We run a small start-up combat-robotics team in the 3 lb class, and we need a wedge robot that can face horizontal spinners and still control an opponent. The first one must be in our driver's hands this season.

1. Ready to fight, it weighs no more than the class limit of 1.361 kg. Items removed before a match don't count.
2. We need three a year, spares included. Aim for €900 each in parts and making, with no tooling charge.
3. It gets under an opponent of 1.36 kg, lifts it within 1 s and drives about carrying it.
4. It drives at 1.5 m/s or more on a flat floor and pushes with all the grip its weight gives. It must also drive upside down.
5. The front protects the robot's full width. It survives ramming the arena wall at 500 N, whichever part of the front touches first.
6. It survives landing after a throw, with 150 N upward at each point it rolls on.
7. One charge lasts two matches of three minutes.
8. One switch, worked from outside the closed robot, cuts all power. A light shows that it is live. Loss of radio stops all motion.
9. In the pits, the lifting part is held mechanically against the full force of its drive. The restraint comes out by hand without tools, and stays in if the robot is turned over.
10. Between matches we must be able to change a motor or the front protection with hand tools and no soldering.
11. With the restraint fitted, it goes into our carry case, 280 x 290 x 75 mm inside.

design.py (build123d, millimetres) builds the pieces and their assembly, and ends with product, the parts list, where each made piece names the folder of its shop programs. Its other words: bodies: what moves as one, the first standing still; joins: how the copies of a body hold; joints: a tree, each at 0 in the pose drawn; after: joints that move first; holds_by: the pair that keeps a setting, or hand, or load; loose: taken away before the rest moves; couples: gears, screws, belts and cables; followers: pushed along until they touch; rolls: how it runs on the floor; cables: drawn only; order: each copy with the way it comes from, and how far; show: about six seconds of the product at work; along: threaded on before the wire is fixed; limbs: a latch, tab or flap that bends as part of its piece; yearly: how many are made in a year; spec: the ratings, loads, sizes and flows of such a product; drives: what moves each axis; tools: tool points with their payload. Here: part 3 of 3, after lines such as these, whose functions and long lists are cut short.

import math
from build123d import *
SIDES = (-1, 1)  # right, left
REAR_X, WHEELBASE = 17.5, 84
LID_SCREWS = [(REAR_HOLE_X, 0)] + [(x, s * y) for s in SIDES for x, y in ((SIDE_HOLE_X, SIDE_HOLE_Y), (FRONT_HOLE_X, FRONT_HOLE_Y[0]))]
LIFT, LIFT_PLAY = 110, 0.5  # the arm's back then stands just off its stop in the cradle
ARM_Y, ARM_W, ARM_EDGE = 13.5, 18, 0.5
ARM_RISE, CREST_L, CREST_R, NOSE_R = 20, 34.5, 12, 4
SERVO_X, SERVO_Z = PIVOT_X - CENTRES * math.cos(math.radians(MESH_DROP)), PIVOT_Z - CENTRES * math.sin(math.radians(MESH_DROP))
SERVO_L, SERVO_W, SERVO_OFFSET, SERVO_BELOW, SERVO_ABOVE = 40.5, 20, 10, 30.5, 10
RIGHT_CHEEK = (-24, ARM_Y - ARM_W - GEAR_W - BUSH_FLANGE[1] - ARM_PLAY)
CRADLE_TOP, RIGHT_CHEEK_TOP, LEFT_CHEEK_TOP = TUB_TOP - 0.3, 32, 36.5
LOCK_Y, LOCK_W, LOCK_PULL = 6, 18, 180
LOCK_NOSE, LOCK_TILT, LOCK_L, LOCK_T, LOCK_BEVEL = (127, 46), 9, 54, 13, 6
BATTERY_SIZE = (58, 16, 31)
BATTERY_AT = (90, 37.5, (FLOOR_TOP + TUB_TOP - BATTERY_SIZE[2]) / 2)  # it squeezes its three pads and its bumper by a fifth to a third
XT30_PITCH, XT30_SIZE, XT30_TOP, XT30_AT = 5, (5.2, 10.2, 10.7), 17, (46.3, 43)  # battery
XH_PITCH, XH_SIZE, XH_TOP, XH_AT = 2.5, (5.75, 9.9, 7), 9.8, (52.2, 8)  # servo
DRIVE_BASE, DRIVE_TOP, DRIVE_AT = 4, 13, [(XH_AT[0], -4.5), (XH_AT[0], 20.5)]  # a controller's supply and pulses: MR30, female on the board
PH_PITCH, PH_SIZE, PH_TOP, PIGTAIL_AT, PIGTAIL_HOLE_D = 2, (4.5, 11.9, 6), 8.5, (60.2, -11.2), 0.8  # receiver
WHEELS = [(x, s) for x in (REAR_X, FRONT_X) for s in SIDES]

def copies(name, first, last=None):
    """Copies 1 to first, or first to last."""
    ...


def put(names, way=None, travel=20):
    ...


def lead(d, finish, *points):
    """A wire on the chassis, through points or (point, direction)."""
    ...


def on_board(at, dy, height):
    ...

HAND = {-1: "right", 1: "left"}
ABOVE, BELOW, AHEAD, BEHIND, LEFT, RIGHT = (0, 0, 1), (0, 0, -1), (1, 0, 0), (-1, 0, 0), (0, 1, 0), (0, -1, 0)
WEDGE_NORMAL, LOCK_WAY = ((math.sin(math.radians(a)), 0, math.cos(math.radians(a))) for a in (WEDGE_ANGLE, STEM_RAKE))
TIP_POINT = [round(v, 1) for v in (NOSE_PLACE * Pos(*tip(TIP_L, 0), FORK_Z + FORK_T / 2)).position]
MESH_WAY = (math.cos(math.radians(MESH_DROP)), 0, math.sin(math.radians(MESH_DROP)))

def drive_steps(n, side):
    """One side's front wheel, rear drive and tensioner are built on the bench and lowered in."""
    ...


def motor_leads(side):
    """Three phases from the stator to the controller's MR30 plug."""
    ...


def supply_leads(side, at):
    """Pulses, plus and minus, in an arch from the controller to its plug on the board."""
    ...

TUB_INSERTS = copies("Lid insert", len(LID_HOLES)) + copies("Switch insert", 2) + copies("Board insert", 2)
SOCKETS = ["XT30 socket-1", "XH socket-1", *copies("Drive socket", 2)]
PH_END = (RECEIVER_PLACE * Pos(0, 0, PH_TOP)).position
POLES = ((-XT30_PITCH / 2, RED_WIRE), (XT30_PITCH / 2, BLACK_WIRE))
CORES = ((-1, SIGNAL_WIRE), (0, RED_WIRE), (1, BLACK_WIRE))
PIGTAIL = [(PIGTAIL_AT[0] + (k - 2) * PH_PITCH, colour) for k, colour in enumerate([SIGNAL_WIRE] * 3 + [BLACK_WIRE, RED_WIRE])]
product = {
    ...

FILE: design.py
    "drives": [
        # 4.5 mN m an ampere through 27:1 at 75%: 860 rpm on 11.1 V, rated at 4 A for a match of three minutes, 10 A for seconds.
        # The tyres slip first: at 1.7 A, and at 3.4 A at most with an opponent on board.
        # An opponent whose whole weight is on the fork is carried at 60 degrees or more; lower, the wedge's edge bears most of it and the tyres spin.
        *[{"joint": f"{HAND[s]} rear wheel", "by": [f"Gearmotor-{n}", f"Gearmotor shaft-{n}"], "rated": 0.37, "peak": 0.9, "speed": 5160} for n, s in enumerate(SIDES, 1)],
        # 4.8 N m at stall on 11.1 V, through 14:22 at 95%
        {"joint": "lift", "by": ["Servo-1", "Servo output-1"], "rated": 2.4, "peak": 7, "speed": 220},
    ],
    "tools": [{"on": "Fork-1", "at": TIP_POINT, "payload_kg": 1.36}],
    "rolls": {"along": list(AHEAD), "wheels": [[f"{HAND[s]} {'rear' if x == REAR_X else 'front'} wheel", f"Tyre-{n}"] for n, (x, s) in enumerate(WHEELS, 1)]},
    # Battery rail: the 3S pack, 11.1 V (12.6 full), 48 A; 18 AWG to the only XT30, then the board's 30 A fuse and the screw switch on the board. The switch is the stop: it cuts every drive.
    # The pack has no protection chip: the controllers cut out at 3 V a cell, and it is taken out to a balancing charger, by a lead that is left off
    # Switched rail, 10 A steady and 23 A at most: each speed controller (20 A, limited to 10) by 20 AWG and a male MR30, whose third pin brings its pulses;
    # the servo (3 A, driver and angle sensor inside) by a 5 A fuse and the only XH; the lamp (10 mA), on the board.
    # 5 V rail: the board's regulator, 0.1 A, to the receiver by the board's five-core lead and the only PH, which also brings the three pulses back. Loss of radio stops all.
    # Each gearmotor: three phases from its controller by a female MR30, which no socket of the board takes; sensorless, braked electrically.
    "cables": [
        *[lead(2.2, colour, ((BATTERY_AT[0] - BATTERY_SIZE[0] / 2, XT30_AT[1] + dy - 2.5, 37), (-1, 0, 0.4)), ((XT30_AT[0] + 6.7, XT30_AT[1] + dy - 0.7, 39.3), BEHIND),
               (on_board(XT30_AT, dy, XT30_TOP), BELOW)) for dy, colour in POLES],
        *[wire for s, at in zip(SIDES, DRIVE_AT) for wire in supply_leads(s, at) + motor_leads(s)],
        *[lead(1, colour, ((SERVO_X - SERVO_OFFSET - SERVO_L / 2, -47 + 1.4 * k, SERVO_Z), BEHIND), ((47.5, -47 + 1.4 * k, 24), ABOVE), ((50 - 1.4 * k, -36, 38), (0.3, 1, 0)),
               ((57 - 1.4 * k, -8, 38.5), LEFT), (on_board(XH_AT, k * XH_PITCH, XH_TOP + 4), BELOW), (on_board(XH_AT, k * XH_PITCH, XH_TOP), BELOW)) for k, colour in CORES],
        *[lead(0.9, colour, (on_board((x, PIGTAIL_AT[1]), 0, 0), ABOVE), ((x, PIGTAIL_AT[1], RIGHT_CHEEK_TOP - 2), ABOVE), ((x, RIGHT_CHEEK[0] + 2, RIGHT_CHEEK_TOP + 2.5), (0, -1, -0.5)),
               ((x, PH_END.Y, PH_END.Z), (0, -1, -0.2))) for x, colour in PIGTAIL],
    ],
    "order": [
        put("Tub-1"),
        put(TUB_INSERTS, ABOVE, 40),
        put(copies("Wall insert", 8), AHEAD),
        put(copies("Axle nut", 2), ABOVE, 25),
        put("Light pipe-1", BEHIND, 30),
        put(["Right mount-1", "Left mount-1"], AHEAD),
        put(copies("Mount washer", 8), AHEAD, 35), put(copies("Mount screw", 8), AHEAD, 45),
        *drive_steps(1, -1), *drive_steps(2, 1),
        # The wedge is slid down onto a flat table, with all four tyres on it, and its screws are tightened; it is set again in the same way
        put("Wedge-1", WEDGE_NORMAL),
        put(copies("Wedge screw", 10) + copies("Corner screw", 2), WEDGE_NORMAL),
        {"group": "arm", "steps": [
            put("Arm-1"), put("Arm gear-1", RIGHT), put("Bush-1", RIGHT), put(copies("Gear screw", 4), LEFT, 25), put("Bush-2", LEFT),
            put("Fork-1", BELOW), put(copies("Fork screw", 3), RIGHT)]},
        {"group": "servo", "steps": [put("Pinion-1"), put("Pinion bush-1", LEFT), put(["Servo-1", "Servo output-1"], RIGHT)]},
        {"group": "lifter", "steps": [
            put("Cradle-1"), put(copies("Cradle insert", 4), RIGHT), put(copies("Cradle insert", 5, 8), BELOW), put("Pinion dowel-1", RIGHT, 40),
            put("@servo", RIGHT, 25), put(copies("Servo screw", 4), RIGHT, 45),
            put("@arm", MESH_WAY, 35), put("Pivot nut-1", RIGHT), put("Pivot pin-1", LEFT, 55)]},
        put("@lifter", ABOVE, 50), put(copies("Floor screw", 5, 8), BELOW),
        {"group": "board", "steps": [put("Power board-1"), put(SOCKETS + ["Power switch-1"], ABOVE), put("Power lamp-1", BEHIND)]},
        put("@board", ABOVE, 40), put(copies("Board screw", 2) + copies("Switch screw", 2), ABOVE, 40),
        put(copies("Speed controller", 2) + ["Receiver-1", "Battery pad-1"], ABOVE, 40),
        put("Battery pad-3", ABOVE, 40), put("Battery bumper-1", ABOVE, 40), put("Battery-1", ABOVE, 40),
        put("PH plug-1", LEFT, 6), put(copies("MR30 plug", 2) + [c.replace("socket", "plug") for c in SOCKETS], ABOVE, 30),
        {"group": "lid", "steps": [put("Lid-1"), put("Battery pad-2", BELOW)]},
        put("@lid", ABOVE), put(copies("Lid screw", len(LID_SCREWS)), ABOVE),
        {"group": "lock", "steps": [put("Lock bar-1"), put("Lock pad-1", RIGHT)]},
        put("@lock", LOCK_WAY, 50),
    ],
    "show": [
        {"move": {"arm lock": LOCK_PULL}, "seconds": 0.6},
        {"move": {"roll": 150}, "seconds": 1.2},
        {"move": {"lift": 70}, "seconds": 0.7},
        {"move": {"roll": 260}, "seconds": 0.9},
        {"move": {"lift": LIFT}, "seconds": 0.8},
        {"move": {"lift": 0}, "seconds": 1},
        {"move": {"roll": 0}, "seconds": 1.4},
    ],
    # A charge lasts two matches of three minutes
    "spec": {"grams": 1324, "volts": 11.1, "watts": 72, "run_hours": 0.1, "loads": [
        {"on": "Wedge-1", "newtons": 500, "way": list(BEHIND)},  # ramming a wall
        *[{"on": f"Tyre-{n}", "newtons": 150, "way": list(ABOVE)} for n in (1, 3)],  # landing, until the floor of the tub touches
        {"on": "Fork-1", "newtons": 500, "way": list(BEHIND), "at": TIP_POINT},  # the same ram on the lowered fork, which leads the wedge
        {"on": "Fork-1", "newtons": 54, "way": list(BELOW), "at": TIP_POINT},  # the servo at stall
        {"on": "Lock bar-1", "newtons": 255, "way": [round(v, 2) for v in (-math.sin(math.radians(ARM_RISE)), 0, math.cos(math.radians(ARM_RISE)))],
         "at": [LOCK_NOSE[0], (LOCK_Y + ARM_Y) / 2, LOCK_NOSE[1]]}]},  # the servo at stall against the lock
}
